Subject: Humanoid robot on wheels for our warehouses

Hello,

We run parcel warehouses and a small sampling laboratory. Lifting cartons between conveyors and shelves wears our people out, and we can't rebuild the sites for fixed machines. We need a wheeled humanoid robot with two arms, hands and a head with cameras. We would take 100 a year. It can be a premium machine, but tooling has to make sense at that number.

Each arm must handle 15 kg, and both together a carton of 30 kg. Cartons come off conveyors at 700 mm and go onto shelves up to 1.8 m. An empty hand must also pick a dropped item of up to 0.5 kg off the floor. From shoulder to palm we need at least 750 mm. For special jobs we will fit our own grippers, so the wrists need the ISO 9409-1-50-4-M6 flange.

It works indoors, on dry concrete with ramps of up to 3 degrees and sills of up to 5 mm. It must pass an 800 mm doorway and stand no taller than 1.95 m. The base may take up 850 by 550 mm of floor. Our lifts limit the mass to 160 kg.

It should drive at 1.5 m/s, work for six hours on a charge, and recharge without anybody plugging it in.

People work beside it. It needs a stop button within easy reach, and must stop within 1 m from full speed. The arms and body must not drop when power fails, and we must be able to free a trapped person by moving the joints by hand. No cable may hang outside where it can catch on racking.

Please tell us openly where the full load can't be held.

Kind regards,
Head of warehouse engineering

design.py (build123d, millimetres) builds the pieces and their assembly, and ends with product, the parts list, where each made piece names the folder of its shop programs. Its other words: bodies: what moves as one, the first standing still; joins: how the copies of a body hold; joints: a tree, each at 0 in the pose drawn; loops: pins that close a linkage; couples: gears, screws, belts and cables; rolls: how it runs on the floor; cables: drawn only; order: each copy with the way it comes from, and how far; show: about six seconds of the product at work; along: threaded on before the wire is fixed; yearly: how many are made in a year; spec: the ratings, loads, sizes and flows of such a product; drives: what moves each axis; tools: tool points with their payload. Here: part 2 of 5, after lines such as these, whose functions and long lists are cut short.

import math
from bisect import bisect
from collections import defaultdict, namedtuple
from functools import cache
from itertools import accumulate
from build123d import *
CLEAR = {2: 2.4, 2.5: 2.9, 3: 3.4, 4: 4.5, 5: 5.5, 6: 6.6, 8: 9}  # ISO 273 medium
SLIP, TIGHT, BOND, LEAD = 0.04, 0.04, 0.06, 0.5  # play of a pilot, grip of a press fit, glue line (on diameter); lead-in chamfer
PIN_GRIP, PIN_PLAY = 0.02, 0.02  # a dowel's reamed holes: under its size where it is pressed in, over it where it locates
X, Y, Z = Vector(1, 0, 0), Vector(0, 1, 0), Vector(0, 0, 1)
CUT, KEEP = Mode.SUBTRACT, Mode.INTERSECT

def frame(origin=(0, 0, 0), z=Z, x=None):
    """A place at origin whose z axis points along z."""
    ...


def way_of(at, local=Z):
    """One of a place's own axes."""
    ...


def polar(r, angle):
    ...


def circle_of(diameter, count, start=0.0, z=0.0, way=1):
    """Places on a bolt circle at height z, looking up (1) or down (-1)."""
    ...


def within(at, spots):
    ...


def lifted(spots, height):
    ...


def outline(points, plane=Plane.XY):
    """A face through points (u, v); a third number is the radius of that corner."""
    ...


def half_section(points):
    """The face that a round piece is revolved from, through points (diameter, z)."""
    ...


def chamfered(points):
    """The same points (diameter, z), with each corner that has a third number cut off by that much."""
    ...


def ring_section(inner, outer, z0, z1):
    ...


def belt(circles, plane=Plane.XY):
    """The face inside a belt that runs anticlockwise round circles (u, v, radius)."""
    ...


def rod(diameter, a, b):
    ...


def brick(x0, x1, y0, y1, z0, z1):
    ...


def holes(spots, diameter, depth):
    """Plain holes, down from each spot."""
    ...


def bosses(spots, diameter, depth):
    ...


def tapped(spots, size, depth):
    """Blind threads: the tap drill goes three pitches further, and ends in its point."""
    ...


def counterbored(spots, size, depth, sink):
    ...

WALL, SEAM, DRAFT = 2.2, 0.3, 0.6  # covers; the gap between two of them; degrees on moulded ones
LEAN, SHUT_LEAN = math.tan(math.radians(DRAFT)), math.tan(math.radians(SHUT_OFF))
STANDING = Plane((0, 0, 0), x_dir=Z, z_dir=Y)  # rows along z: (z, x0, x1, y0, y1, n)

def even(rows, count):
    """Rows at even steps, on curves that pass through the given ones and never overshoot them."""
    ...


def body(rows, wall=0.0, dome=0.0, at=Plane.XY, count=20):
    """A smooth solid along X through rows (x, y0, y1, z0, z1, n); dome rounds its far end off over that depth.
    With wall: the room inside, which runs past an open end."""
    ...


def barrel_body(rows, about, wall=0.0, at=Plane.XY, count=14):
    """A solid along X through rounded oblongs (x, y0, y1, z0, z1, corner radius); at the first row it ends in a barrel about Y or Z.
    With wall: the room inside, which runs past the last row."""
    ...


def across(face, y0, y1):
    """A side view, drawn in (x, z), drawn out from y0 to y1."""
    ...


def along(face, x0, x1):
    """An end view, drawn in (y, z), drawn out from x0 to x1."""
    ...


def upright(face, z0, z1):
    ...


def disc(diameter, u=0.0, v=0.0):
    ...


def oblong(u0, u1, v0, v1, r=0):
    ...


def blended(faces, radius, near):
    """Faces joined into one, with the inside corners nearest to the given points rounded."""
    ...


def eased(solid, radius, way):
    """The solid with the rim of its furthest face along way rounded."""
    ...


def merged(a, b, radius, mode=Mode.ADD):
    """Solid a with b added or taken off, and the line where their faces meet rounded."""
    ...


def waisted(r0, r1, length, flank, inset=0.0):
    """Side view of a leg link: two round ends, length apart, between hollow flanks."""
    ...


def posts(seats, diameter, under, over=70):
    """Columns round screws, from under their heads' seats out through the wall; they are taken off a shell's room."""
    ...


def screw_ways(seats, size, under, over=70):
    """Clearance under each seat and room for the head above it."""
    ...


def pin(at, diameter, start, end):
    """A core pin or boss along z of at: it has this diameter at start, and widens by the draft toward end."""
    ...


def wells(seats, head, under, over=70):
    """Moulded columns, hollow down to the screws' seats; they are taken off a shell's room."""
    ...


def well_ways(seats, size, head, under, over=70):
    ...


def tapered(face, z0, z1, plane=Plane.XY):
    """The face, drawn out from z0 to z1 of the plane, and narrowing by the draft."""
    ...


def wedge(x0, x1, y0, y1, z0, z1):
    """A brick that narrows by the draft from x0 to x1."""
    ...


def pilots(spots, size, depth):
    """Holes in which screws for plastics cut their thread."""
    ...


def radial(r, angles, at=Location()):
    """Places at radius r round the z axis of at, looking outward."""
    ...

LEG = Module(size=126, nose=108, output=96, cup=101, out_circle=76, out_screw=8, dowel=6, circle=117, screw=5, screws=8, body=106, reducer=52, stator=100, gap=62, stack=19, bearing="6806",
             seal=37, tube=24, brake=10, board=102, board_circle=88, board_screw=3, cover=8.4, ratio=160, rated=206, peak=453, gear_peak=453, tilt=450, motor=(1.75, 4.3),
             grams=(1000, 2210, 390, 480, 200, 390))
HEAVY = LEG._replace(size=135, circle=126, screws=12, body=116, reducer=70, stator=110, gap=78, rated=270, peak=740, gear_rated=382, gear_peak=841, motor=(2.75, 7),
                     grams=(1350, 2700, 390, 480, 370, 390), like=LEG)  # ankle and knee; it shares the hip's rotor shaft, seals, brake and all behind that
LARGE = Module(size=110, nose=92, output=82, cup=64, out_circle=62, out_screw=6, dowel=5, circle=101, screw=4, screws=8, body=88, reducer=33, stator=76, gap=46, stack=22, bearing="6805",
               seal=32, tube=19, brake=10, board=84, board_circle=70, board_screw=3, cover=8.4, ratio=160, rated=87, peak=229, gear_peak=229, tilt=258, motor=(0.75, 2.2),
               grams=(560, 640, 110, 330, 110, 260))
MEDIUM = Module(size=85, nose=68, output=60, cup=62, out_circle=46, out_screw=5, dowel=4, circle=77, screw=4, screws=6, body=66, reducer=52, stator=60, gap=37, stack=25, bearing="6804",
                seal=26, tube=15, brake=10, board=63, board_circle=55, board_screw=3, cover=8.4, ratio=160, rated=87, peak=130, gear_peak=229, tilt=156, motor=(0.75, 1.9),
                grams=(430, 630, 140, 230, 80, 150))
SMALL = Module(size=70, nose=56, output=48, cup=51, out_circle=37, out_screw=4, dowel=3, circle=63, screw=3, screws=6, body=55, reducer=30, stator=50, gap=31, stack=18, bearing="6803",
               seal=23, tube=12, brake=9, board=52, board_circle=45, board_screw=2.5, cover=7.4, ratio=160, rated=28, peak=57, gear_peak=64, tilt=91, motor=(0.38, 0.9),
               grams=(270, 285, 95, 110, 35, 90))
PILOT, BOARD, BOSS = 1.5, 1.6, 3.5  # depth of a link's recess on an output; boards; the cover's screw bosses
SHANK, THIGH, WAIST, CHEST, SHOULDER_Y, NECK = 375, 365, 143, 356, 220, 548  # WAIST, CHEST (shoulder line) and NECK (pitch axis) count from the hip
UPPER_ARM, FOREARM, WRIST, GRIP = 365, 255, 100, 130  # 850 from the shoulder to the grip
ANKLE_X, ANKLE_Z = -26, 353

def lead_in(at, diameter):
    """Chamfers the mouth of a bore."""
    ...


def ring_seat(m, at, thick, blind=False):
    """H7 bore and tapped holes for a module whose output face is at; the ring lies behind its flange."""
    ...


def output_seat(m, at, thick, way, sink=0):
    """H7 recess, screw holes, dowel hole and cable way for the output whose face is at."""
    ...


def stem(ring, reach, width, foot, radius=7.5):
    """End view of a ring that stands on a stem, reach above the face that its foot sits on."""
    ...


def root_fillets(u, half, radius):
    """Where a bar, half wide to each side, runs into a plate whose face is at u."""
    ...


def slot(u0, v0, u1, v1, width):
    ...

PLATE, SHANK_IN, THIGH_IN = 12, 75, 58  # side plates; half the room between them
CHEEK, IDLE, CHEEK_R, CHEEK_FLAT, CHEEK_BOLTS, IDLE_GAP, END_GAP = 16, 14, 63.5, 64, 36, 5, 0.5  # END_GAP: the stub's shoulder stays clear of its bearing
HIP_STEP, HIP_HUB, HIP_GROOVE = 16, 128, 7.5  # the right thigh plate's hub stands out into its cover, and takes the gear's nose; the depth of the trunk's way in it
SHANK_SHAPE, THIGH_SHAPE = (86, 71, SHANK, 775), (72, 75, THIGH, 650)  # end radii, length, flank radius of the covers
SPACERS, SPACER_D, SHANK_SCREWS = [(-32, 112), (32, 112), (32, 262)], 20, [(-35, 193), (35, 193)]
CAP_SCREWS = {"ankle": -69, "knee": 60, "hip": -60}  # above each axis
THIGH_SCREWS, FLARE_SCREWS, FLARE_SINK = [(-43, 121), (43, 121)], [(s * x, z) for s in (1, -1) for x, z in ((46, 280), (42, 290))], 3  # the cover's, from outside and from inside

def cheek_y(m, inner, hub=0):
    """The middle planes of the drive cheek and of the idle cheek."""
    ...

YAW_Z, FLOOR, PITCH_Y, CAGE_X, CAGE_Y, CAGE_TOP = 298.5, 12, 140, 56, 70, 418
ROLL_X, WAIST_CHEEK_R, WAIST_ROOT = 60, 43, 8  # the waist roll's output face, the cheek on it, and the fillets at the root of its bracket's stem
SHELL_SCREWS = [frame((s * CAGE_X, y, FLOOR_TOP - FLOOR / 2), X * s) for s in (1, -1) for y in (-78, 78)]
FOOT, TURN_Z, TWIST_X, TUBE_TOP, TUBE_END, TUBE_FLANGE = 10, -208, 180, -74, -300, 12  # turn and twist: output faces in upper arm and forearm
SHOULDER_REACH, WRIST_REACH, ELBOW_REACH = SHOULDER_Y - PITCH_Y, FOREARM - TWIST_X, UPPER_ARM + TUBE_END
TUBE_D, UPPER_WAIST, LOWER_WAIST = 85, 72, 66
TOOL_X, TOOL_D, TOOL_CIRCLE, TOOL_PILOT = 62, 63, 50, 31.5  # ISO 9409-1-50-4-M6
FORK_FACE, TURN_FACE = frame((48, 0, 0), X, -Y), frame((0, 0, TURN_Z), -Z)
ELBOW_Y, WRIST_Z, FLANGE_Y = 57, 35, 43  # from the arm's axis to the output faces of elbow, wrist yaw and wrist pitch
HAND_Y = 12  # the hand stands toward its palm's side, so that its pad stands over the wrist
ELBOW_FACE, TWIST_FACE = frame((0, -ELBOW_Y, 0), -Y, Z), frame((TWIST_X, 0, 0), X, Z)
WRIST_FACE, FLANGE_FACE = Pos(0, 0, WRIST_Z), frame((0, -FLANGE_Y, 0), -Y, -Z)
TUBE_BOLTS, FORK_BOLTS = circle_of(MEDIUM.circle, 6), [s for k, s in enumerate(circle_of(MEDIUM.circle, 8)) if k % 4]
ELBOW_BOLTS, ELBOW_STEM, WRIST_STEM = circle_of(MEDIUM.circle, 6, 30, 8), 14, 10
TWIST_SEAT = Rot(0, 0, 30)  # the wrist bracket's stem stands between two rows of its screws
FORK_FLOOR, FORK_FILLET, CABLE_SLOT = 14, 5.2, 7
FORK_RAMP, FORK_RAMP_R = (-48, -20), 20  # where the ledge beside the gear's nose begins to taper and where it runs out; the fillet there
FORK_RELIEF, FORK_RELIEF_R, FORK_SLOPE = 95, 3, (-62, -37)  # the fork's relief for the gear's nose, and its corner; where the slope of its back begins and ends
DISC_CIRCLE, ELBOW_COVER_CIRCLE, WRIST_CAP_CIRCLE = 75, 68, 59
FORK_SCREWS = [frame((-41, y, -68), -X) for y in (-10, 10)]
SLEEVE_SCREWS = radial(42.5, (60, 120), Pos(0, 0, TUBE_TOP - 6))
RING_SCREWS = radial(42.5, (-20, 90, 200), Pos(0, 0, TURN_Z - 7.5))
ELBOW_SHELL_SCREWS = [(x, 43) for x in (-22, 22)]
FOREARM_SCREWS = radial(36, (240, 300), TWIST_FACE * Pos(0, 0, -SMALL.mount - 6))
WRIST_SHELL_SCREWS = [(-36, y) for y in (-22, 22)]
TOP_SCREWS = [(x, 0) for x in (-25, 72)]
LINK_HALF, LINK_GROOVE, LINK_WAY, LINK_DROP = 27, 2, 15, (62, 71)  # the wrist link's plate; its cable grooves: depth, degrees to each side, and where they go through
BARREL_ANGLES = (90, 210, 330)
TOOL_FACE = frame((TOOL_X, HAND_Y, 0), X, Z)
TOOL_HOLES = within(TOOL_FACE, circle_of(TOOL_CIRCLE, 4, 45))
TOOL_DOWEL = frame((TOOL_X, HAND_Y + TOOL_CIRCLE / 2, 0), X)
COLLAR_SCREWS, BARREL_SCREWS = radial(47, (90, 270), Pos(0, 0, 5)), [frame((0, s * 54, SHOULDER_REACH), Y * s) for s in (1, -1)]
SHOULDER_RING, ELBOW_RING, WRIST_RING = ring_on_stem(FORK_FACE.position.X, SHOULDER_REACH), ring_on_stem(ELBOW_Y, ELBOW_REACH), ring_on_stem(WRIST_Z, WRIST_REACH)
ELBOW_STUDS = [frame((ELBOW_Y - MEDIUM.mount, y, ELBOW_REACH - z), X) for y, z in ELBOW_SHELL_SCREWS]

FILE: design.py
@cache
def make_shoulder_fork():
    """From the roll output down to the upper arm's tube. The arm's whole moment bends its neck and its corner: both are rounded inside, and its ledge and its back slope without a step."""
    inner, top, foot = 48 - PILOT, TUBE_TOP + FORK_FLOOR, belt([(0, 0, 42.5), (39, -31, 0), (39, 31, 0)])
    fillet = outline([(32, top - 1), (40, top - 1), (40, top + 7), (39, top + 7), (39, top, FORK_FILLET), (32, top)])
    ramp = outline([(39, FORK_RAMP[0]), (inner, FORK_RAMP[1], FORK_RAMP_R), (inner, 50), (39, 50)])
    with BuildPart() as part:
        add(along(blended([belt([(0, 0, 46), (-31, top + 9, 0), (31, top + 9, 0)]), oblong(-31, 31, TUBE_TOP, 0)], 15, [(31, top + 9), (-31, top + 9)]), 39, 58))
        add([eased(along(disc(FORK_RELIEF), 39, inner), FORK_RELIEF_R, X), across(ramp, -50, 50)], mode=CUT)
        add([upright(foot, TUBE_TOP, top), across(fillet, -40, 40) & upright(foot, TUBE_TOP, 0)])
        add([across(outline([(45, TUBE_TOP), (58, TUBE_TOP), (58, FORK_SLOPE[1]), (52.5, FORK_SLOPE[0])]), -50, 50), brick(-50, -41, -30, 30, TUBE_TOP, top)], mode=CUT)
        add(rod(MEDIUM.body - SLIP, (0, 0, TUBE_TOP), (0, 0, TUBE_TOP - 2)))
        output_seat(LARGE, FORK_FACE, 10, 22, 5)
        add(brick(0, 60, -CABLE_SLOT / 2, CABLE_SLOT / 2, TUBE_TOP - 2, 0), mode=CUT)  # the cable's way
        holes([Pos(0, 0, top)], 44, FORK_FLOOR + 2)
        holes(lifted(FORK_BOLTS, top), CLEAR[4], FORK_FLOOR)
        holes(within(FORK_FACE, circle_of(DISC_CIRCLE, 3, 30, 10)), 2.5, 10)  # M2.5
        tapped(FORK_SCREWS, 3, 7)
    return part.part


def upper_tube_profile():
    end, bore = TURN_Z + MEDIUM.mount, MEDIUM.body
    return chamfered([(bore, TUBE_TOP, LEAD), (TUBE_D, TUBE_TOP, LEAD), (TUBE_D, TUBE_TOP - TUBE_FLANGE), (UPPER_WAIST, TUBE_TOP - TUBE_FLANGE), (UPPER_WAIST, end + TUBE_FLANGE),
                      (TUBE_D, end + TUBE_FLANGE), (TUBE_D, end, LEAD), (bore, end, LEAD)])


@cache
def make_upper_arm_tube():
    with BuildPart() as part:
        revolve(half_section(upper_tube_profile()), Axis.Z)
        holes(lifted(FORK_BOLTS, TUBE_TOP) + within(TURN_FACE, lifted(MEDIUM.mount_holes, -MEDIUM.mount)), 4, TUBE_FLANGE)  # M4
        holes(SLEEVE_SCREWS, 3, 10)  # M3
    return part.part


def lower_tube_profile():
    top, bore = TURN_Z + PILOT, 60
    return chamfered([(20, TURN_Z, LEAD), (MEDIUM.output, TURN_Z), (MEDIUM.output, top, LEAD), (TUBE_D, top, LEAD), (TUBE_D, TURN_Z - 13), (LOWER_WAIST, TURN_Z - 13), (LOWER_WAIST, TUBE_END + TUBE_FLANGE),
                      (TUBE_D, TUBE_END + TUBE_FLANGE), (TUBE_D, TUBE_END, LEAD), (bore, TUBE_END, LEAD), (bore, TURN_Z - 8), (20, TURN_Z - 8)])


@cache
def make_lower_arm_tube():
    with BuildPart() as part:
        revolve(half_section(lower_tube_profile()), Axis.Z)
        holes(within(TURN_FACE, lifted(MEDIUM.out_holes, 8)), CLEAR[MEDIUM.out_screw], 8)
        holes(within(TURN_FACE, lifted(MEDIUM.dowel_hole, 8)), MEDIUM.dowel + PIN_PLAY, 8)
        holes(lifted(TUBE_BOLTS, TUBE_END + TUBE_FLANGE), 4, TUBE_FLANGE)  # M4
        tapped(RING_SCREWS, 3, 7)
    return part.part


@cache
def make_elbow_bracket():
    face = ELBOW_Y - MEDIUM.mount
    with BuildPart() as part:
        add(rod(85, (0, 0, 0), (0, 0, 8)))
        add(rod(60 - SLIP, (0, 0, 0), (0, 0, -2)))
        add(along(stem(86, ELBOW_REACH, 56, 8), face - ELBOW_STEM, face))
        holes(ELBOW_BOLTS, CLEAR[4], 8)
        add(along(disc(18, 0, 17.5), face - ELBOW_STEM, face), mode=CUT)
        holes([Pos(0, 0, 17.5)], 16, 19.5)
        ring_seat(MEDIUM, ELBOW_RING, ELBOW_STEM)
        holes(ELBOW_STUDS, 3, ELBOW_STEM)  # M3
    return part.part


@cache
def make_forearm_cheek(side):
    """From the elbow's output, stepping inward, to the ring of the forearm's twist module. It is as deep as the shell allows; its upper edge is cut back for the folded upper arm."""
    inner, outer, face, ring = PILOT - ELBOW_Y, -ELBOW_Y - 8.5, TWIST_X - SMALL.mount, belt([(0, 0, 36), (-39, 23.5, 0), (-39, -23.5, 0)])
    edge = [(-38, -38, 37.9), (-38, 38, 37.9), (33, 38, 20), (48, 18, 11), (66, 18, 11), (84, 23.5, 20), (face, 23.5), (face, -23.5), (118, -23.5, 20), (52, -38, 20)]
    with BuildPart() as part:
        add(across(outline([(x, -side * z, *r) for x, z, *r in edge]), outer, -28.5))
        add(upright(outline([(-40, outer), (76, outer), (76, -58), (100, -58), (100, -49), (122, -49), (122, -39), (face, -39),
                             (face, -28.5), (102, -28.5), (102, -36), (80, -36), (80, -45), (56, -45), (56, inner), (-40, inner)]), -40, 40), mode=KEEP)
        add([along(ring, face - 12, face), across(root_fillets(face - 12, 23.5, 5.2), -39, -28.5) & along(ring, 0, face)])
        output_seat(MEDIUM, ELBOW_FACE, 8.5, 20, 4)
        add([across(slot(0, 0, 72, 0, CABLE_SLOT), outer, outer + 6), across(slot(61, 0, 72, 0, CABLE_SLOT), outer, -25)], mode=CUT)  # the cable's way
        ring_seat(SMALL, TWIST_FACE, 12)
        tapped([frame((face, -SMALL.circle / 2, 0), X)], 3, 12)
        holes(within(ELBOW_FACE, circle_of(ELBOW_COVER_CIRCLE, 3, 90, 8.5)), 2.5, 10)  # M2.5
        holes(FOREARM_SCREWS, 3, 9.5)  # M3
    return part.part


@cache
def make_wrist_bracket():
    face = WRIST_Z - SMALL.mount
    back, heads = face - WRIST_STEM, [s.position for s in within(TWIST_SEAT, SMALL.out_holes)]
    with BuildPart() as part:
        add(rod(72, (0, 0, -PILOT), (0, 0, FOOT)))
        add(along(blended([belt([(0, WRIST_REACH, 36), (-25.5, 1, 0), (25.5, 1, 0)]), oblong(-33, 33, 1, FOOT)], 5.2, [(27, FOOT), (-27, FOOT)]), back, face))
        output_seat(SMALL, TWIST_SEAT, FOOT, 10)
        add(along(slot(0, FOOT + 6, 0, 32, 11), back, face), mode=CUT)
        holes([Pos(0, 0, FOOT + 6)], 10, 6)
        add([along(oblong(p.Y - 7.2, p.Y + 7.2, FOOT, FOOT + 26, 5.2), p.X - 3.7, p.X + 3.7) for p in heads if p.X < 1], mode=CUT)  # the screws' heads pass the stem
        ring_seat(SMALL, WRIST_RING, WRIST_STEM)
        holes([frame((face, y, WRIST_REACH + x), X) for x, y in WRIST_SHELL_SCREWS], 3, WRIST_STEM)  # M3
        tapped(radial(36, (0, 180), Pos(0, 0, 5.2)), 3, 7)
    return part.part


def bend_ring(side):
    return frame((WRIST, side * FLANGE_Y, 0), Y * side, Vector(math.cos(math.radians(150)), 0, 0.5))


@cache
def make_wrist_link():
    """Lies on the wrist yaw's output, and carries the ring of the wrist pitch; the module goes in from either side.
    The cable lies in a groove, and drops through beside the ring's tongue, which runs unbroken into the plate."""
    under, top = WRIST_Z - PILOT, 44
    with BuildPart() as part:
        add(upright(belt([(0, 0, 34), (80, 6 - LINK_HALF, 6), (80, LINK_HALF - 6, 6)]), under, top))
        add(across(blended([belt([(WRIST, 0, 36), (86, top, 0), (74, top, 0)]), oblong(35, 80, under, top)], 10.2, [(70, under)]), -5, 5))
        output_seat(SMALL, WRIST_FACE * Rot(0, 0, 90), 9, 16, 4)
        for s in (1, -1):  # the cable's way, to either side
            start, end = (polar(reach, s * LINK_WAY) for reach in LINK_DROP)
            add([upright(slot(0, 0, *end, CABLE_SLOT), top - LINK_GROOVE, top), upright(slot(*start, *end, CABLE_SLOT), under, top)], mode=CUT)
        ring_seat(SMALL, bend_ring(-1), 10)
        holes([frame((WRIST + u, 5, v), Y) for u, v in (polar(32, a) for a in BARREL_ANGLES)], 3, 10)  # M3
        tapped([Pos(x, y, top) for x, y in TOP_SCREWS], 2.5, 5)
    return part.part


@cache
def make_tool_flange():
    inner, outer, back = PILOT - FLANGE_Y, -FLANGE_Y - 7.5, 47
    with BuildPart() as part:
        add(across(blended([disc(68), oblong(0, back, -16, 16)], 11, [(30, 16), (30, -16)]), outer, inner))
        add([along(belt([(HAND_Y, 0, TOOL_D / 2), (outer, 19.5, 0), (outer, -19.5, 0)]), back, 54), across(root_fillets(back, 16, 3.2), outer, inner)])
        add(rod(TOOL_D, (back, HAND_Y, 0), TOOL_FACE.position))
        output_seat(SMALL, FLANGE_FACE, 7.5, 16, 3.5)
        add([across(slot(0, 0, 42, 0, 7), outer, inner), across(slot(30, 0, 49, 0, 6.6), outer, inner), rod(7, (49, outer, 0), (49, HAND_Y - 8, 0))], mode=CUT)  # the cable's way
        holes(within(FLANGE_FACE, circle_of(WRIST_CAP_CIRCLE, 3, 30, 7.5)), 2.5, 9)  # M2.5
        holes([TOOL_FACE], TOOL_PILOT, 4)
        lead_in(TOOL_FACE, TOOL_PILOT)
        holes([TOOL_FACE], 24, TOOL_X - back)
        holes(TOOL_HOLES, 6, TOOL_X - back)  # M6
        holes([TOOL_DOWEL], 6 - PIN_GRIP, TOOL_X - back)
    return part.part


# ---------------------------------------------------------------- leg covers
LEG_OUT, THIGH_OUT, HIP_OUT, KNEE_SEAM, CROTCH, FAIRING = 97, 73, 90, 115, 250, 92
CAPS = {"Ankle": (170, 116, 69), "Knee": (143, 100, 60)}  # diameter, spigot, radius of the screw; the hip has the knee's cap
CAP_HIGH, CAP_SEAT, WELL_Z = 13, 3, 212
SHANK_CLEAR = 5.8  # the caps' screws stand half a metre apart in the shank cover, whose holes leave room for its shrinkage
KNEE_TIES, SHIN_SCREWS = [frame(p, X) for p in ((-33, 30, CROTCH - 24), (-22.5, 44, -57.5))], [frame((x + SPACER_D / 2, 0, z), X) for x, z in SPACERS if x > 0]


def rim_seats(ys, angle):
    """Seats of the screws that hold a barrel cover on the rims of its cheeks; angle counts from +x toward +z."""
    u, v = polar(1, angle)
    return [frame(((CHEEK_R + 3) * u, y, (CHEEK_R + 3) * v), (u, 0, v)) for y in ys]


KNEE_SEATS, FAIRING_SEATS = rim_seats(cheek_y(HEAVY, SHANK_IN)[:1], 0), rim_seats(cheek_y(HEAVY, SHANK_IN), 90)


def cap_window(z, cap, screw, top, clear=CLEAR[4]):
    holes([Pos(0, z, top)], CAPS[cap][1] + 0.5, 5)
    holes([Pos(0, z + screw, top)], clear, top)


def shank_pan(inset):
    """The shank cover's outside, less a wall."""
    high = LEG_OUT - SHANK_IN - inset
    return eased(tapered(waisted(*SHANK_SHAPE, inset), 0, high), 4 - inset, Z)


def knee_lug(inset):
    return tapered(oblong(inset - 22, 22 - inset, SHANK + 60, SHANK + 82 - inset, 7 - inset), 0, 9 - inset)


@cache
def make_shank_cover():
    high = LEG_OUT - SHANK_IN
    columns = [pin(Pos(0, z), SHANK_CLEAR + 3.5, PLATE, high) for z in (CAP_SCREWS["ankle"], SHANK + CAP_SCREWS["knee"])]
    screwed = [frame((x, z, PLATE), -Z) for x, z in SHANK_SCREWS]
    ribs = [tapered(oblong(-12, 12, z - 0.8, z + 0.8), high, 10.1) for z in (140, SHANK - 140)]  # they hold the trunk cable in the plate's pocket
    with BuildPart() as part:
        add([shank_pan(0), knee_lug(0)])
        add(shank_pan(WALL).fuse(knee_lug(WALL)).cut(*columns, *(pin(s, 5.8, 0, -high) for s in screwed), *ribs), mode=CUT)
        pilots(screwed, 2.9, 8.3)
        cap_window(0, "Ankle", CAP_SCREWS["ankle"], high, SHANK_CLEAR)
        cap_window(SHANK, "Knee", CAP_SCREWS["knee"], high, SHANK_CLEAR)
    return part.part


def thigh_flare(inset):
    """Narrow where it folds into the shank, wider at the hip."""
    low, high = THIGH_OUT - THIGH_IN - inset, HIP_OUT - THIGH_IN - inset
    edge = Edge.make_spline([Vector(195, low), Vector(291, high)], [X, X])
    corners = [Vector(*p) for p in ((291, high), (460, high), (460, -1), (90, -1), (90, low), (195, low))]
    flank = along(Face(Wire([edge, *(Edge.make_line(a, b) for a, b in zip(corners, corners[1:]))])), -90, 90)
    pan = (tapered(waisted(*THIGH_SHAPE, inset), 0, 50) & flank).solid()
    return pan.fillet(4 - inset, [e for e in pan.edges() if e.bounding_box().min.Z > 5 and e.bounding_box().max.Y > 100 and (e.geom_type != GeomType.LINE or abs(e.tangent_at().X) < 0.9)])


THIGH_SEATS = [Pos(x, z, PLATE + 1.4) for x, z in THIGH_SCREWS]


@cache
def make_thigh_cover():
    high, screwed = HIP_OUT - THIGH_IN, [frame((x, z, PLATE), -Z) for x, z in FLARE_SCREWS]
    with BuildPart() as part:
        add(thigh_flare(0))
        add(thigh_flare(2.4).cut(*wells(THIGH_SEATS, 6.4, 1.4, 5), pin(Pos(0, THIGH + CAP_SCREWS["hip"]), 8, PLATE, high), *(pin(s, 5.8, 0, -high) for s in screwed)), mode=CUT)
        pilots(screwed, 2.9, 16.5)  # cored to the wall
        add(tapered(oblong(-99, 99, KNEE_SEAM + SEAM, 500), 0, 60), mode=KEEP)
        well_ways(THIGH_SEATS, 3, 6.4, 1.4, 5)
        cap_window(THIGH, "Knee", CAP_SCREWS["hip"], high)
    return part.part


def cap_room(kind, grow=0.0):
    d = CAPS[kind][0]
    return Solid.revolve(half_section([(0, CAP_HIGH - 2 + grow), (0.78 * d - 1, CAP_HIGH - 2 + grow), (d - 5, 2.8 + grow), (d - 4.8 + grow, -1), (0, -1)]), 360, Axis.Z)


@cache
def make_leg_cap(kind):
    """The screw is on +y."""
    d, spigot, screw = CAPS[kind]
    seat, face = [Pos(0, screw, CAP_SEAT)], 0.78 * d
    with BuildPart() as part:
        revolve(half_section([(0, CAP_HIGH), (face, CAP_HIGH, 3), (d - 0.2, 4.5, 3), (d, 0), (0, 0)]), Axis.Z)
        rib = outline([(face / 2 - 1, 0), (d / 2 - 1, 0), (d / 2 - 1.2, 6), (face / 2 + 2, CAP_HIGH - 0.3), (face / 2 - 1, CAP_HIGH - 0.3)])
        add([Rot(0, 0, a) * (across(rib, -10, 10) & tapered(oblong(0, d, -10, 10), 0, CAP_HIGH)) for a in range(0, 360, 90)])
        add(cap_room(kind).cut(*wells(seat, 8.4, CAP_SEAT + 1, 12)), mode=CUT)
        revolve(half_section([(spigot - 2.6, -2), (spigot - 0.3, -2), (spigot, CAP_HIGH - 1), (spigot - 2.9, CAP_HIGH - 1)]), Axis.Z)
        well_ways(seat, 4, 8.4, CAP_SEAT, 12)
    return part.part


def knee_crown(t):
    return across(oblong(t - 54, 54 - t, 150, CROTCH + 1 - t, 34 - t).fuse(oblong(-99, 99, -99, 205)).clean().faces()[0], -99, 99)


def knee_core(way, t):
    """The outside of the thigh's core in front of its middle (1) or behind it (-1), less a wall t."""
    side = THIGH_OUT + 0.4 - t * 0.85
    half = (across(waisted(*THIGH_SHAPE, t), -99, 99) & wedge(0, 99, -side, side, -99, CROTCH - t)).solid()
    half = half.fillet(4 - 1.2 * t, half.edges().filter_by(GeomType.ELLIPSE)) & knee_crown(t)
    return half if way > 0 else half.mirror(Plane.YZ)


def knee_ways():
    """For the knee module's nose, and for the stub shaft."""
    return [rod(HEAVY.nose + 3, (0, -60, 0), (0, -99, 0)), rod(50, (0, 60, 0), (0, 99, 0))]


@cache
def make_knee_shell(front):
    """Front or rear half of the thigh's core: the knee's barrel, and the panel that runs up between the thigh covers."""
    way, feet = 1 if front else -1, lifted(KNEE_TIES, -3)
    with BuildPart() as part:
        add(knee_core(way, 0))
        add(wedge(way * SEAM / 2, way * 99, -99, 99, -99, KNEE_SEAM).fuse(wedge(way * SEAM / 2, way * 99, SEAM - THIGH_IN, THIGH_IN - SEAM, 0, 300)), mode=KEEP)
        add([knee_core(way, 2.6), *knee_ways()], mode=CUT)
        if front:
            add([c & knee_core(1, 1).fuse(brick(-40, 0, -50, 50, -70, 248)) for c in wells(KNEE_TIES + KNEE_SEATS, 6.4, 3, 99)])
            well_ways(KNEE_TIES + KNEE_SEATS, 3, 6.4, 3, 99)
        else:
            add([pin(s, 5.8, 0, -50) & knee_core(-1, 1) for s in feet])
            pilots(feet, 2.9, 13)
    return part.part


@cache
def make_shin_cover():
    """Closes the front of the shank."""
    seats = lifted(SHIN_SCREWS, 3)
    with BuildPart() as part:
        add(across(waisted(*SHANK_SHAPE), SEAM - SHANK_IN, SHANK_IN - SEAM))
        add(across(waisted(*SHANK_SHAPE, 2.4), -99, 99).cut(*posts(seats, 14, 3)), mode=CUT)
        add(brick(0, 99, -99, 99, 92, SHANK - 52), mode=KEEP)
        screw_ways(seats, 4, 3)
    return part.part


FAIRING_FOOT = WELL_Z + 1 - ANKLE_Z


def fairing(t):
    """The ankle fairing's outside, less a wall t."""
    r, half = FAIRING - t, SHANK_IN - 0.1 - t * 0.9
    side = belt([(0, 0, r), (-r - 1, FAIRING_FOOT - 9, 1), (r + 1, FAIRING_FOOT - 9, 1)])
    hood = (across(side, -99, 99) & tapered(oblong(-200, 200, -half, half), FAIRING_FOOT, 120)).solid()
    return hood.fillet(4.5 - t, [e for e in hood.edges() if abs(e.center().Y) > 60 and e.center().Z > FAIRING_FOOT + 1])


def fairing_ways():
    """Slots, open downward, for the ankle module's nose and for the stub shaft."""
    return [across(belt([(0, 0, d / 2), (0, -200, d / 2 + 200 * SHUT_LEAN)]), s * 60, s * 120) for d, s in ((HEAVY.nose + 3, -1), (50, 1))]


@cache
def make_ankle_fairing():
    with BuildPart() as part:
        add(fairing(0))
        add([fairing(2.6).cut(*wells(FAIRING_SEATS, 6.4, 3)), *fairing_ways()], mode=CUT)
        well_ways(FAIRING_SEATS, 3, 6.4, 3)
    return part.part


# Over the bracket's foot the waist's corners are drawn in, for the torso's hem to swing past at any roll and yaw
WAIST_ROWS = [(0, -75, 75, -57, 57, 10), (10, -74.5, 74.5, -57, 57, 10), (40, -70, 70, -57, 57, 13), (72, -68, 68, -57, 57, 26), (86, -68, 68, -51, 51, 50), (112, -69, 69, -61, 61, 39)]

@cache
def make_waist_cover(front):
    way = 1 if front else -1
    seats = rim_seats(cheek_y(LEG, THIGH_IN, HIP_STEP), -90 + 45 * way)
    with BuildPart() as part:
        add(barrel_body(WAIST_ROWS, Z, at=STANDING, count=24))
        add(barrel_body(WAIST_ROWS, Z, WALL, STANDING, count=24).cut(*posts(seats, 11, 3)), mode=CUT)
        add(brick(way * SEAM / 2, way * 99, -99, 99, -99, 200), mode=KEEP)
        add([rod(LEG.nose + 3, (0, -99, 0), (0, 99, 0)), rod(2 * WAIST_CHEEK_R + 2, (-99, 0, WAIST), (99, 0, WAIST))], mode=CUT)
        screw_ways(seats, 3, 3)
    return part.part


# ---------------------------------------------------------------- torso shells (z counts from the hip)
# The sides tuck under to a round hem, which clears the thigh covers at any roll and yaw
TORSO_ROWS = [(103, -83, 83, -83, 83, 2), (122, -92, 98, -99, 99, 2.2), (154, -102, 111, -113, 113, 3.1), (219, -115, 124, -125, 125, 3.5), (294, -119, 128, -133, 133, 3.7),
              (340, -117, 132, -136, 136, 3.7), (391, -106, 122, -136, 136, 3.7), (418, -94, 104, -134, 134, 3.5), (434, -84, 84, -127, 127, 2.9), (447, -64, 64, -101, 101, 2.6),
              (457, -47, 53, -58, 58, 2.2), (468, -41, 44, -44, 44, 2), (478, -37, 38, -37.5, 37.5, 2)]
TORSO_WALL, TORSO_FILLET, PANEL_TAB, PANEL_Z, PANEL_FOOT = 2.6, 1.4, 101, 218, 110.5
STOP_TILT = 24
STOP_AT = frame((-120, 0, 396), (-math.cos(math.radians(STOP_TILT)), 0, math.sin(math.radians(STOP_TILT))), Y)
FRONT_STOP_AT, FRONT_STOP_D = frame((133, 78, 345), X, Y), 44  # the second stop button, and the boss under it
SERVICE_AT = frame((-105, 0, 175), (-math.cos(math.radians(12)), 0, -math.sin(math.radians(12))), Y)
TORSO_TIES = [frame((x, s * y, z), -X) for s in (1, -1) for x, y, z in ((36, 90, 435), (0, 29.5, 461))]  # seats in the back shell's wells
PANEL_SCREWS = [(x, PANEL_Z) for x in (-78, 80)]
CHEST_CAMERA_Z = 272


@cache
def torso(wall=0.0):
    return body(TORSO_ROWS, wall, at=STANDING, count=34)


def panel_zone(side, grow):
    """The oval of a side panel."""
    r = 93 + grow
    rim = Wire([Edge.make_ellipse(r, r, start_angle=0, end_angle=180), Edge.make_ellipse(r, 300 + grow, start_angle=180, end_angle=360)])
    above = outline([*((x, PANEL_FOOT + abs(x) * SHUT_LEAN - grow) for x in (-200, 0, 200)), (200, 500), (-200, 500)])
    return across((Pos(1, 338) * Face(rim) & above).faces()[0], side * 55, side * 170)


def torso_half(way, room, columns):
    """Hollows the chest (1) or the back (-1), and gives it its seam, its columns, and the openings and tabs for the side panels."""
    x = PANEL_SCREWS[way > 0][0]
    tabs = [wedge(x + 40 * way, x - 6 * way, s * (PANEL_TAB - 2.05) - 2.45, s * (PANEL_TAB - 2.05) + 2.45, PANEL_Z - 4, PANEL_Z + 4) for s in (1, -1)]
    add(wedge(way * SEAM / 2, way * 200, -200, 200, TORSO_ROWS[0][0] + 0.1, TORSO_ROWS[-1][0] - 0.1), mode=KEEP)
    add([*room, *(panel_zone(s, SEAM) for s in (1, -1))], mode=CUT)
    add([c & torso(1) for c in columns + tabs])


def shell_seats(way):
    return [s * Pos(0, 0, 4) for s in SHELL_SCREWS if s.position.X * way > 0]


def tab_pilots(way):
    pilots([frame((PANEL_SCREWS[way > 0][0], s * (PANEL_TAB + 1), PANEL_Z), Y * s) for s in (1, -1)], 2.2, 7)


def stop_pod(t):
    """The bulge under the stop button, less a wall t."""
    slope = math.tan(math.radians(STOP_TILT))
    face = lambda z: STOP_AT.position.X + (z - STOP_AT.position.Z) * slope + t * math.hypot(1, slope)
    rows = [(322, -113 + t, 20 - t), (372, face(372), 27 - t), (424, face(424), 27 - t)]
    ridge = Solid.make_loft([Pos(0, 0, z) * outline([(x, -y, 10 - t), (-80, -y - 2), (-80, y + 2), (x, y, 10 - t)]).outer_wire() for z, x, y in rows], ruled=True)
    return ridge & tapered(oblong(t - 30, 30 - t, 300, 421 - t, 18 - t), -80, -140, Plane.YZ)


def service_recess(t):
    """The recess of the service plate, and a wall t."""
    z = SERVICE_AT.position.Z + 0.5
    recess = tapered(oblong(-42.5 - t, 42.5 + t, z - 22.5 - t, z + 22.5 + t, 3 + t), -125, -85, Plane.YZ) & (SERVICE_AT * brick(-60, 60, -40, 40, -5 - t, 40))
    return eased(recess.solid(), TORSO_FILLET + t, -way_of(SERVICE_AT))


@cache
def make_back_shell(drilled=True):
    room = merged(merged(torso(TORSO_WALL), stop_pod(3), TORSO_FILLET + TORSO_WALL), service_recess(TORSO_WALL), TORSO_FILLET, CUT)
    with BuildPart() as part:
        add(merged(torso(), stop_pod(0), TORSO_FILLET))
        torso_half(-1, [room], [*wells(shell_seats(-1), 8.4, 4), *wells(TORSO_TIES, 7.8, 3, 120)])
        add(service_recess(0), mode=CUT)
        well_ways(shell_seats(-1), 4, 8.4, 4)
        well_ways(TORSO_TIES, 2.9, 7.8, 3, 120)
        if drilled:
            holes([STOP_AT], 22.5, 4)  # IEC 60947-5-1 panel hole
            tab_pilots(-1)
    return part.part


@cache
def make_chest_shell(drilled=True):
    feet = lifted(TORSO_TIES, -3)
    with BuildPart() as part:
        add([torso(), eased(pin(FRONT_STOP_AT, FRONT_STOP_D, 0, -20), 1.4, X)])
        torso_half(1, [torso(TORSO_WALL), pin(FRONT_STOP_AT, FRONT_STOP_D - 6, -3, -20)], [*wells(shell_seats(1), 8.4, 4, 90), *(pin(s, 5.8, 0, -50) for s in feet)])
        pilots(feet, 2.9, 18)
        well_ways(shell_seats(1), 4, 8.4, 4, 90)
        add(tapered(oblong(-46, 46, CHEST_CAMERA_Z - 13.5, CHEST_CAMERA_Z + 13.5, 12), 135, 100, Plane.YZ), mode=CUT)  # camera window
        add([along(slot(-35, z, 35, z, 4), 80, 150) for z in (*range(160, 200, 10), *range(335, 385, 10))], mode=CUT)  # air inlet, and outlet before the computer's fan
        if drilled:
            holes([FRONT_STOP_AT], 22.5, 4)
            tab_pilots(1)
    return part.part


@cache
def make_side_panel(side):
    seats = [frame((x, -PANEL_TAB - 5, z), -Y) for x, z in PANEL_SCREWS]
    shoulder = frame((0, -PITCH_Y, CHEST), -Y)
    collar = lambda t: shoulder * Solid.revolve(half_section([(0, -t), (140 - 2 * t, -t, 4), (150 - 2 * t, -14 - t), (0, -14 - t)]), 360, Axis.Z)
    with BuildPart() as part:
        add([torso(), collar(0)])
        add(torso(TORSO_WALL).cut(*posts(seats, 9, 5)), mode=CUT)
        add(panel_zone(-1, 0), mode=KEEP)
        add(brick(-120, 120, -170, -50, CHEST - SEAM, CHEST + SEAM).cut(torso(0.6), collar(0.6)), mode=CUT)  # the seam at shoulder height
        holes([shoulder], LARGE.nose + 4, 30)
        holes([shoulder * Pos(0, 0, -TORSO_WALL)], 128, 30)
        screw_ways(seats, 2.2, 5)
        if side > 0:
            mirror(about=Plane.XZ, mode=Mode.REPLACE)
    return part.part


@cache
def make_service_plate():
    with BuildPart() as part:
        add(eased(upright(oblong(-40, 40, -20, 20, 2), -5, 0), 1, Z))
    return part.part


# ---------------------------------------------------------------- arm covers
ARM_D, FOREARM_D, BARREL_D, BARREL_X, CHEEK_X = 95, 84, 116, (-47, 38), 64.5
CHEEK_ROWS = [(TUBE_TOP, -55, 55, -48, 48, 2.8), (-56, -61, 61, -49.5, 49.5, 4), (-32, -63.5, 63.5, -51, 51, 5), (-8, -63.5, 63.5, -52, 52, 6)]
SLEEVE_ROWS = [(TURN_Z - 2, -47.5, 47.5, -47.5, 47.5, 2), (-138, -47.5, 47.5, -47.5, 47.5, 2), (-102, -49.3, 49.3, -47.5, 47.5, 2.15), (TUBE_TOP - SEAM, -55, 55, -48, 48, 2.8)]
ELBOW_ROWS = [(-UPPER_ARM, -47.5, 47.5, -42, 42, 14), (-330, -47.5, 47.5, -46, 46, 33), (-295, -47.5, 47.5, -47.5, 47.5, 46), (TURN_Z - 13 - SEAM, -47.5, 47.5, -47.5, 47.5, 46.5)]
# The forearm's fork and the wrist's cuff are as wide as the gears between them need
FOREARM_ROWS = [(0, -69, 69, -52, 52, 20), (60, -68.8, 68.8, -48, 48, 15), (110, -66, 66, -45.3, 45.3, 24), (150, -51, 51, -43, 43, 35), (TWIST_X, -42, 42, -42, 42, 41.5)]
WRIST_ROWS = [(0, -39.5, 39.5, -49, 33, 6), (-38, -39.5, 39.5, -47, 33.2, 23), (-52, -40.5, 40.5, -42.5, 38.5, 36), (FOOT + SEAM - WRIST_REACH, -42, 42, -42, 42, 41.5)]
CUFF_ROWS = [(8, -53.6, 53.6, -39.5, 39.5, 8), (35, -53.6, 53.6, -34.5, 34.5, 7), (52, -53.6, 53.6, -34.3, 34.3, 6), (TOOL_X - SEAM, -51, 51, -34.3, 34.3, 3.6)]
ELBOW_PAD, WRIST_TOP, LID_Z, CUFF_Y, BARREL_Y = ELBOW_Y + 12.6, 50, -45, FLANGE_Y + 11, 44
LONG_COVER, TOP_STRIP = [(0, 0, 39), (88, 0, 31)], [(0, 0, 31), (77, 0, 24)]


def cap_section(d, high):
    return half_section([(0, 0), (d, 0), (d, high / 3), (d - 2 * high, high, high), (0, high)])


def zero_ticks(spots):
    """The marks beside a ring, by which its joint is set to zero."""
    add([s * brick(-1, 8, -0.7, 0.7, -0.7, 1) for s in spots], mode=CUT)


@cache
def make_shoulder_collar():
    """One half; it closes round the bracket's foot and stem."""
    seat = COLLAR_SCREWS[0] * Pos(0, 0, 18)
    with BuildPart() as part:
        revolve(half_section([(126, 1), (130, 1), (130, 10, 1), (96, 14), (0, 14), (0, 10.3), (110, 10.3), (126, 8)]), Axis.Z)
        bosses([seat * Pos(0, 0, -1)], 8, 17)
        add(upright(oblong(-38.3, 38.3, -36, 36, 10), 13, 45))
        add([upright(oblong(-36.6, 36.6, -34.2, 34.2, 8), 9.5, 45), rod(BARREL_D + 0.6, (-50, 0, SHOULDER_REACH), (50, 0, SHOULDER_REACH))], mode=CUT)
        add(brick(-70, 70, SEAM / 2, 70, 0, 50), mode=KEEP)
        holes([seat * Pos(0, 0, 1)], CLEAR[3], 20)
    return part.part


def blue_ring(inner, outer, z0, z1, seats):
    with BuildPart() as part:
        revolve(half_section(chamfered([(inner, z0), (outer, z0, 0.6), (outer, z1, 0.6), (inner, z1)])), Axis.Z)
        screw_ways(seats, 3, 5, 5)
    return part.part


COLLAR_SEATS, RING_SEATS, TWIST_SEATS = lifted(COLLAR_SCREWS, 19.2), lifted(RING_SCREWS, 3), radial(39, (0, 180), Pos(0, 0, 5.2))


@cache
def make_shoulder_ring():
    return blue_ring(130.7, 136, 1, 9, COLLAR_SEATS)


@cache
def make_upper_arm_ring():
    return blue_ring(85.4, ARM_D + 1, TURN_Z - 13, TURN_Z - 2 - SEAM, RING_SEATS)


@cache
def make_forearm_ring():
    return blue_ring(72.4, FOREARM_D + 1, SEAM, FOOT, TWIST_SEATS)


@cache
def make_shoulder_barrel():
    """In the bracket's axes; it slides on from the rear, with its slot over the stem."""
    seats, (rear, front) = lifted(BARREL_SCREWS, 2), BARREL_X
    with BuildPart() as part:
        add(rod(BARREL_D, (rear, 0, SHOULDER_REACH), (front - 2, 0, SHOULDER_REACH)))  # short of the fork's fillet
        add(rod(BARREL_D - 3.6, (rear, 0, SHOULDER_REACH), (front, 0, SHOULDER_REACH)).cut(*posts(seats, 10, 2)), mode=CUT)
        add(upright(oblong(-36, 60, -33, 33, 8), 0, 45), mode=CUT)
        screw_ways(seats, 3, 2)
    return part.part


@cache
def make_shoulder_cheek(front):
    way, edge = (1, BARREL_X[1] + 0.5) if front else (-1, BARREL_X[0] - 0.5)
    drum = lambda t: eased(rod(108 - 2 * t, (way * 30, 0, 0), (way * (CHEEK_X - t), 0, 0)), 4 - t, X * way)
    disc_seats = within(frame((way * CHEEK_X, 0, 0), X * way, -Y * way), circle_of(DISC_CIRCLE, 3, 30))
    seats = [] if front else lifted(FORK_SCREWS, 3)
    with BuildPart() as part:
        add([body(CHEEK_ROWS, at=STANDING, count=8), drum(0)])
        add(body(CHEEK_ROWS, WALL, at=STANDING, count=8).fuse(drum(WALL)).cut(*posts(disc_seats, 7, 6.5), *posts(seats, 10, 3)), mode=CUT)
        add([rod(BARREL_D + 5, (-way, 0, 0), (edge, 0, 0)), brick(-way, edge, -70, 70, -52, 70), brick(way * SEAM / 2, -way * 99, -99, 99, -99, 99)], mode=CUT)
        if front:
            holes(disc_seats, CLEAR[2.5], 7)
        else:
            pilots(disc_seats, 2.2, 7)
            screw_ways(seats, 3, 3)
    return part.part


def round_cap(d, high, circle, size, start, groove=0):
    seats = circle_of(circle, 3, start, 1.2)
    with BuildPart() as part:
        revolve(cap_section(d, high), Axis.Z)
        if groove:
            revolve(ring_section(groove - 1, groove + 1, high - 0.5, high), Axis.Z, mode=CUT)
        screw_ways(seats, size, 1.2, 5)
    return part.part


@cache
def make_shoulder_disc():
    return round_cap(98, 2.8, DISC_CIRCLE, 2.5, 30, 84)


@cache
def make_outer_wrist_cap():
    return round_cap(70, 2.6, WRIST_CAP_CIRCLE, 2.5, 30, 37)


@cache
def make_inner_wrist_cap():
    return round_cap(80, 4, 64, 3, 90, 42)


@cache
def make_upper_arm_sleeve():
    seats = lifted(SLEEVE_SCREWS, 2.6)
    with BuildPart() as part:
        add(body(SLEEVE_ROWS, at=STANDING, count=12))
        add(body(SLEEVE_ROWS, WALL, at=STANDING, count=12).cut(*posts(seats, 10, 2.58)), mode=CUT)
        zero_ticks(radial(ARM_D / 2, [270], Pos(0, 0, SLEEVE_ROWS[0][0])))
        screw_ways(seats, 3, 2.6)
    return part.part


ELBOW_SEATS = [frame((x, ELBOW_Y - MEDIUM.mount - ELBOW_STEM - 3, z - UPPER_ARM), -Y) for x, z in ELBOW_SHELL_SCREWS]


def elbow_half(t):
    """The -y half of the upper arm's lower end, less a wall t."""
    ring = lambda z, x0, x1, y0, _, r: outline([(x0 + t, 0), (x0 + t - y0 * LEAN, y0 + t, r - t), (x1 - t + y0 * LEAN, y0 + t, r - t), (x1 - t, 0)], Plane.XY.offset(z))
    barrel = Solid.revolve((ring(*ELBOW_ROWS[0]) & brick(0, 60, -60, 0, -400, 0)).faces()[0], 180, Axis((0, 0, -UPPER_ARM), Y))
    return barrel.fuse(Solid.make_loft([ring(*row).outer_wire() for row in even(ELBOW_ROWS, 14)]))


def elbow_recess(t):
    """For the forearm's cheek, and a wall t."""
    return pin(frame((0, t - 40.6, -UPPER_ARM), -Y), 112 + 2 * t, 0, 30)


def elbow_window():
    """In the recess, for the cable and for the bracket's flange and screw."""
    return tapered(oblong(-11, 11, 30 - UPPER_ARM, 58.6 - UPPER_ARM), 30, 43, Plane.XZ)


@cache
def make_elbow_shell():
    """One half of the upper arm's lower end; the forearm's cheeks hide its screws."""
    with BuildPart() as part:
        add(elbow_half(0))
        add([elbow_half(WALL).cut(elbow_recess(1.8), *wells(ELBOW_SEATS, 6.2, 3)), elbow_recess(0), elbow_window(), pin(frame((0, -26, -UPPER_ARM), -Y), 76, 0, 30)], mode=CUT)
        add(tapered(oblong(-60, 60, -430, ELBOW_ROWS[-1][0] - 0.05), SEAM / 2, 60, Plane.XZ), mode=KEEP)
        well_ways(ELBOW_SEATS, 3, 6.2, 3)
    return part.part


def cover_seats(way, y):
    """The three screws of a long elbow cover, on the forearm's -y (-1) or +y (1) side."""
    return [frame((u, way * y, v), Y * way) for u, v in (polar(ELBOW_COVER_CIRCLE / 2, a) for a in (60, 180, 300))]


@cache
def make_forearm_shell(side, outer):
    """Outer or inner half. The scoop on top takes the upper arm when the elbow is fully bent."""
    way, spots, seats = -1 if outer else 1, cover_seats(-1 if outer else 1, ELBOW_PAD), [] if outer else lifted(FOREARM_SCREWS, 3)
    pad = eased(across(belt([(u, v, r + 2.5) for u, v, r in LONG_COVER]), way * 46, way * ELBOW_PAD), 2, Y * way)
    sweep = across(outline([(0, 0), polar(150, 50), (0, 150), (-99, 99)]) - (disc(106) - oblong(17.5, 60, 45, 60)), -48.4, 48.4)  # the barrel's wall ends in a land
    scoop = lambda t: Rot(0, -50, 0) * along(oblong(-48.2 - t, 48.2 + t, -48.5 - t, 48.5 + t, 30 + t), 0, 200)
    tongue = lambda t: brick(50, 90, -28, 1, -25, 24 + t)  # the scoop's foot belongs to the inner half, so that the outer one passes the cheek
    other = brick(-99, 200, way * SEAM / 2, -way * 99, -99, 99)
    keel = across(outline([(98, -42), (101, -48.2, 1), (168, -41.6), (168, -40)]), -9, 9)  # the step under the forearm
    with BuildPart() as part:
        add([barrel_body(FOREARM_ROWS, Y), pad, keel])
        add(barrel_body(FOREARM_ROWS, Y, WALL).cut(scoop(WALL) & brick(55, 200, -27, 27, -99, 200), *posts(spots, 7, ELBOW_PAD - ELBOW_Y - 8.5 if outer else 6), *posts(seats, 10, 3)), mode=CUT)
        add([brick(-99, 58, -41.2, 41.2, -99, 99), sweep, scoop(0).cut(rod(106, (0, -80, 0), (0, 80, 0))), other.fuse(tongue(SEAM)) if outer else other.cut(tongue(0))], mode=CUT)
        if outer:
            holes(spots, CLEAR[2.5], 5)
        else:
            pilots(spots, 2.2, 6)
            screw_ways(seats, 3, 3)
        if side > 0:
            mirror(about=Plane.XZ, mode=Mode.REPLACE)
    return part.part


@cache
def make_elbow_cover():
    with BuildPart() as part:
        add(eased(upright(belt(LONG_COVER), 0, 2.2), 1.2, Z))
        screw_ways(circle_of(ELBOW_COVER_CIRCLE, 3, 60, 1.2), 2.5, 1.2, 5)
    return part.part


LID_SEATS = [frame((x, y, LID_Z - 3), -Z) for x, y in WRIST_SHELL_SCREWS]


def lid_outline(grow=0.0):
    return disc(78 + 2 * grow).fuse(*(slot(0.8 * x, 0.8 * y, x, y, 11 + 2 * grow) for x, y in WRIST_SHELL_SCREWS)).clean().faces()[0]


@cache
def make_wrist_shell():
    columns = [rod(8, (x, y, WRIST_Z - SMALL.mount - WRIST_STEM), (x, y, -55)) for x, y in WRIST_SHELL_SCREWS]
    with BuildPart() as part:
        add([barrel_body(WRIST_ROWS, Z), *(rod(10, (x, y, -28), (x, y, LID_Z)) for x, y in WRIST_SHELL_SCREWS)])
        add(barrel_body(WRIST_ROWS, Z, WALL).cut(*columns, brick(-60, 60, -60, 60, -60, LID_Z + 1.5)), mode=CUT)
        add([rod(81, (0, 0, 32.6), (0, 0, 50)), rod(71, (0, 0, -60), (0, 0, 50)), upright(lid_outline(1), -60, LID_Z)], mode=CUT)
        holes(LID_SEATS, CLEAR[3], 40)
        zero_ticks(radial(FOREARM_D / 2, (90, 270), frame((WRIST_ROWS[-1][0], 0, 0), X, Z)))
    return part.part


@cache
def make_wrist_lid():
    with BuildPart() as part:
        add(eased(upright(disc(78), LID_Z - 8.8, LID_Z), 4, -Z))
        add(upright(lid_outline(), LID_Z - 3, LID_Z))
        add(eased(upright(disc(74), LID_Z - 7, LID_Z), 2, -Z), mode=CUT)
        screw_ways(LID_SEATS, 3, 3, 8)
    return part.part


TOP_SEATS = [Pos(x, y, 47) for x, y in TOP_SCREWS]


@cache
def make_wrist_top():
    plan = lambda t: belt([(u, v, r + 7 - t) for u, v, r in TOP_STRIP])
    with BuildPart() as part:
        add(eased(upright(plan(0), 33.6, WRIST_TOP), 6, Z))
        add(eased(upright(plan(2), 30, WRIST_TOP - 2), 3, Z).cut(*posts(TOP_SEATS, 9, 3)), mode=CUT)
        add(rod(84.6, (WRIST, -50, 0), (WRIST, 50, 0)), mode=CUT)
        screw_ways(TOP_SEATS, 2.5, 3)
    return part.part


@cache
def make_wrist_strip():
    with BuildPart() as part:
        add(eased(upright(belt(TOP_STRIP), WRIST_TOP, WRIST_TOP + 1.6), 1, Z))
        revolve(ring_section(36, 38, WRIST_TOP + 1.1, WRIST_TOP + 2), Axis.Z, mode=CUT)
    return part.part


@cache
def make_wrist_barrel(side):
    """Round the wrist pitch module; it slides on from the inside, under the link."""
    web = lambda t: blended([disc(83 - 2 * t, WRIST, 0), oblong(42 + t, WRIST, 29.3 + t, 33.3 + 2 * t)], 5 + t, [(70, 29.3 + t)])
    spots = [frame((WRIST + u, BARREL_Y, v), Y) for u, v in (polar(32, a) for a in BARREL_ANGLES)]
    with BuildPart() as part:
        add([across(web(0), -29, 29), eased(rod(84, (WRIST, 2 - FLANGE_Y, 0), (WRIST, BARREL_Y, 0)), 1.5, Y)])
        add(across(web(2), -49, 27).fuse(rod(80, (WRIST, -50, 0), (WRIST, BARREL_Y - 2, 0))).cut(*posts(spots, 8, BARREL_Y - 5)), mode=CUT)
        add([brick(30, 99, -50, LINK_HALF + 0.5, 33.3, 50), rod(56, (WRIST, 0, 0), (WRIST, 50, 0))], mode=CUT)
        holes(spots, CLEAR[3], BARREL_Y)
        if side > 0:
            mirror(about=Plane.XZ, mode=Mode.REPLACE)
    return part.part


@cache
def make_wrist_cuff():
    spots = within(FLANGE_FACE, circle_of(WRIST_CAP_CIRCLE, 3, 30, CUFF_Y - FLANGE_Y))
    drum = lambda t: eased(rod(82 - 2 * t, (0, -30, 0), (0, t - CUFF_Y, 0)), 5 - t, -Y)
    with BuildPart() as part:
        add([body(CUFF_ROWS, count=8), drum(0)])
        add(body(CUFF_ROWS, WALL, count=8).fuse(drum(WALL)).cut(*posts(spots, 7, CUFF_Y - FLANGE_Y - 7.5)), mode=CUT)
        add([brick(-60, 47, PILOT - FLANGE_Y, 60, -60, 60), brick(0, 70, HAND_Y - 2, 60, -60, 60)], mode=CUT)
        holes(spots, CLEAR[2.5], 4)
    return part.part


# ---------------------------------------------------------------- hand (x runs from the force sensor's rim to the fingers, z toward the thumb; the right palm looks along +y)
SENSOR_RIM, SENSOR_NOSE, PALM_PLATE, BACK_HIGH, PALM_HIGH = 11, 12, 2.5, 11.5, 15.6
KNUCKLES = [(109, 40, 9), (119, 14, -2), (109, -9, -15), (97, -30, -27)]  # x, z and spread of each finger's root
KNUCKLE_REACH, THUMB_AT, THUMB_ANGLE, THUMB_Y = 20, (66, 46), 70, 26
Digit = namedtuple("Digit", "first second tip")
FINGER, THUMB = Digit(47, 25, 29), Digit(38, 21, 25)
KNUCKLE_PIN, MIDDLE_PIN, PROXIMAL_PIN, DISTAL_PIN = (3.9, 2.6), (2.2, -4.8), (3.2, 1.8), (1.3, -4.2)  # the links' pins, from their joints
LINK_Y, LINK_T, EAR = 5.3, 1.2, 6.8  # the links' inner faces and thickness; the forks' inner faces
PIN_SEAT, PIN_RUN, FORK_R = 1.95, 2.05, 2.2  # seats of the knurled pins, holes that turn on them; a fork's inside corners
AXLE, AXLE_SEAT, AXLE_RUN = 4, 3.95, 4.05
WORM_Z, WORM_HALF, WORM_LUG, MOTOR_D, MOTOR_END = -8.5, 3.5, (-8, -4.6), 10, -50  # a finger's gear motor lies in the palm, behind its joint
PLINTH, PLINTH_Y, PLINTH_TOP, PLINTH_WALL, PAD_T = (6, 78, -17, 22.7), 37.5, 6, 2.7, 1.5  # the ball of the palm: x and z, its face, its walls; the rubber on it
PIVOT_RING = 7  # the recess round a pin of the thumb
KNUCKLE_SCREWS, THUMB_SCREWS, PAD_Z = (-KNUCKLE_REACH, -12.5), [(-14.5, -4), (-14.5, 4)], 6.5
BACK_SCREWS, PALM_SCREWS, ROOT_BOLTS = [(20, 33), (87, 43), (75, -21)], [(26, -13), (30, 31), (100, 27)], circle_of(28, 4, 45)
HAND_BOARD, HAND_BOARD_AT, HAND_BOARD_HOLES, FINGER_PLUGS, THUMB_PLUG = (42, 28), (52, 3), [(-9, 0), (9, 0)], (10, 3.7, -3.7, -10), -9


def finger_root(k, side):
    """x along the finger, z toward the back of the hand, the origin on the first joint."""
    x, z, angle = KNUCKLES[k]
    u, v = polar(1, angle)
    return frame((x + KNUCKLE_REACH * u, 0, z + KNUCKLE_REACH * v), Y * side, (u, 0, v))


def thumb_root(side):
    u, v = polar(1, THUMB_ANGLE)
    return frame((THUMB_AT[0], -side * THUMB_Y, THUMB_AT[1]), (-v, 0, u), (u, 0, v))


def pin_holes(points, diameter, y0=-12, y1=12):
    add([rod(diameter, (x, y0, z), (x, y1, z)) for x, z in points], mode=CUT)


@cache
def make_force_sensor():
    with BuildPart() as part:
        revolve(half_section([(10, -3), (TOOL_PILOT - SLIP, -3), (TOOL_PILOT - SLIP, 0), (63, 0), (63, SENSOR_RIM - 1), (61, SENSOR_RIM), (38, SENSOR_RIM), (38, SENSOR_RIM + SENSOR_NOSE), (10, SENSOR_RIM + SENSOR_NOSE)]), Axis.Z)
        counterbored(circle_of(TOOL_CIRCLE, 4, 45, SENSOR_RIM), 6, SENSOR_RIM, 6.5)
        holes([frame((0, -TOOL_CIRCLE / 2, 0), -Z)], 6.02, 5)
        holes(lifted(ROOT_BOLTS, SENSOR_RIM + SENSOR_NOSE), 4, 8)
    return part.part


def plate_spots(points, way, lift=0.0):
    """Places on the palm plate's face that looks along y (1) or against it (-1)."""
    return [frame((x, way * (PALM_PLATE + lift), z), Y * way) for x, z in points]


@cache
def make_palm_plate():
    """The hand's bone; the same for both hands."""
    tabs = []
    for k in (3, 2, 1, 0):
        corner = lambda u, v, r: (*tuple((finger_root(k, -1) * Pos(u, v, 0)).position)[::2], r)
        tabs += [corner(-19, -5.5, 3.2), corner(-8.6, -5, 3), corner(-8.6, 5, 3), corner(-19, 5.5, 3.2)][k == 3:4 - (k == 0)]
    plan = outline([(SENSOR_NOSE + 1, -17), (62, -17, 8), (78, -34, 6), *tabs, (84, 48, 4), (78, 24, 3.2), (70, 24, 3.2), (69, 38, 3), (SENSOR_NOSE + 1, 38, 4)])
    with BuildPart() as part:
        add(across(plan, -PALM_PLATE, PALM_PLATE))
        add(along(disc(38) & oblong(-20, 20, -17, 17), SENSOR_NOSE, SENSOR_NOSE + 6))
        holes(within(frame((SENSOR_NOSE + 6, 0, 0), X, Z), ROOT_BOLTS), CLEAR[4], 6)
        add([across(slot(SENSOR_NOSE + 10.5, 0, 28, 0, 9), -3, 3), rod(8, (SENSOR_NOSE, 0, 0), (SENSOR_NOSE + 10, 0, 0))], mode=CUT)  # the cable's way
        holes([finger_root(k, -1) * Pos(x, 0, PALM_PLATE) for k in range(4) for x in KNUCKLE_SCREWS], 2.5, 2 * PALM_PLATE)  # M2.5
        holes(plate_spots(BACK_SCREWS + [(HAND_BOARD_AT[0] + u, HAND_BOARD_AT[1] + v) for u, v in HAND_BOARD_HOLES], -1), 2.5, 2 * PALM_PLATE)  # M2.5
        holes(plate_spots(PALM_SCREWS, -1) + [thumb_root(-1) * frame((x, -THUMB_Y - PALM_PLATE, z), -Y) for x, z in THUMB_SCREWS], CLEAR[2.5], 2 * PALM_PLATE)
    return part.part


HAND_ROWS = [(0.8, -24, 24, -24, 24, 2), (30, -24, 24, -24, 24, 2), (52, -23.5, 23.5, -24, 24, 2), (92, -23, 23, -24, 24, 2)]


@cache
def make_hand_shell(side, back):
    """The palm's half has the plinth for the pad, whose side walls stand on the plate; its fan covers the fingers' motors."""
    way, high = (-1, BACK_HIGH) if back else (1, PALM_HIGH)
    fan = lambda t: outline([(56, -20 + t), (75 + t / 2, -42 + t, 12), (99, -41 + t, 3), (121 - t, 14, 9), (110 - t, 51 - t, 3), (81 + t, 53 - t, 9), (75 + t, 27 - t, 3), (56, 22 - t)])
    x0, x1, z0, z1 = PLINTH
    plinth = lambda t, top: [] if back else [eased(across(oblong(x0 + t, x1 - t, z0 + t, z1 - t, 6 - t), -4, PLINTH_Y - top), 1.5, Y)]
    solid = lambda t, *more: body(HAND_ROWS, t, 36, count=14).fuse(eased(across(fan(t), -way * 5, way * (high - t)), 2.8 - t, Y * way),
                                                                   eased(across(oblong(3 + t, 53 - t, 5, 43 - t, 2.5), -way * 5, way * (15 - t)), 2.4 - t, Y * way), *more)
    ribs = [] if back else [brick(23, 66, PALM_PLATE, PLINTH_Y, z, z + PLINTH_WALL) for z in (z0, z1 - PLINTH_WALL)]
    feet, half = plate_spots(BACK_SCREWS if back else PALM_SCREWS, way), MOTOR_D / 2 + 0.3
    with BuildPart() as part:
        add(solid(0, *plinth(0, 0)))
        add(solid(1.8, *plinth(PLINTH_WALL, PLINTH_TOP)).cut(*posts(feet, 7.5, 0), *ribs), mode=CUT)
        add([brick(-5, 150, way * SEAM / 2, -way * 40, -60, 70), brick(53.3, 72.5, -40, 40, 23, 60), brick(50, 71, -PALM_PLATE - 0.3 * back, PALM_PLATE, 19, 38.5), brick(105, 125, -2.8, 2.8, -2, 32)], mode=CUT)
        add([finger_root(k, -1) * upright(slot(-KNUCKLE_REACH, 0, 10, 0, 21.4), -2.8, 20) for k in range(4)], mode=CUT)
        add([brick(105.3, 115, -20, 2.8, 46, 55), brick(93, 100, -20, 2.8, -45, -36)], mode=CUT)  # beside the outer knuckles the wall ends in a land
        if back:
            add(brick(62, 72.5, 1.8 - high, 0, 20, 24), mode=CUT)  # and so it does behind the thumb
            screw_ways(lifted(feet, 3), 2.5, 3)
        else:
            add([finger_root(k, -1) * brick(-30, 0, -half, half, WORM_Z - half, 0) for k in range(4)], mode=CUT)
            add([thumb_root(-1) * brick(-32, 0, -THUMB_Y, half, WORM_Z - half, WORM_Z + half), brick(70, 82, 0, high - 1.8, 23, 44),
                 thumb_root(-1) * across(oblong(-20.3, -8.3, -7.8, 7.8, 3.3), -THUMB_Y, 0)], mode=CUT)  # it goes on over the thumb's motor and foot
            pilots([frame(f.position, -Y) for f in feet], 2.2, 9)
        if side > 0:
            mirror(about=Plane.XZ, mode=Mode.REPLACE)
    return part.part


@cache
def make_palm_pad():
    """Lies on the plinth, 3 above the thumb and the wrist's cap, so that a carton's flat side meets the rubber alone."""
    x0, x1, z0, z1 = PLINTH
    with BuildPart() as part:
        with BuildSketch():
            RectangleRounded(x1 - x0 - 4, round(z1 - z0 - 4), 4)
        extrude(amount=PAD_T)
    return part.part


def fork_gap(x):
    """The room between a fork's ears, from x on."""
    return upright(oblong(x, x + 40, -EAR, EAR, FORK_R), -20, 20)


def knuckle_holes():
    pin_holes([(0, 0)], AXLE_RUN)
    pin_holes([WORM_LUG], PIN_SEAT, -10, 10)
    pin_holes([KNUCKLE_PIN], PIN_SEAT, 0)


def pivot_rings(x, half):
    holes([frame((x, way * half, 0), Y * way) for way in (1, -1)], PIVOT_RING, 0.4)
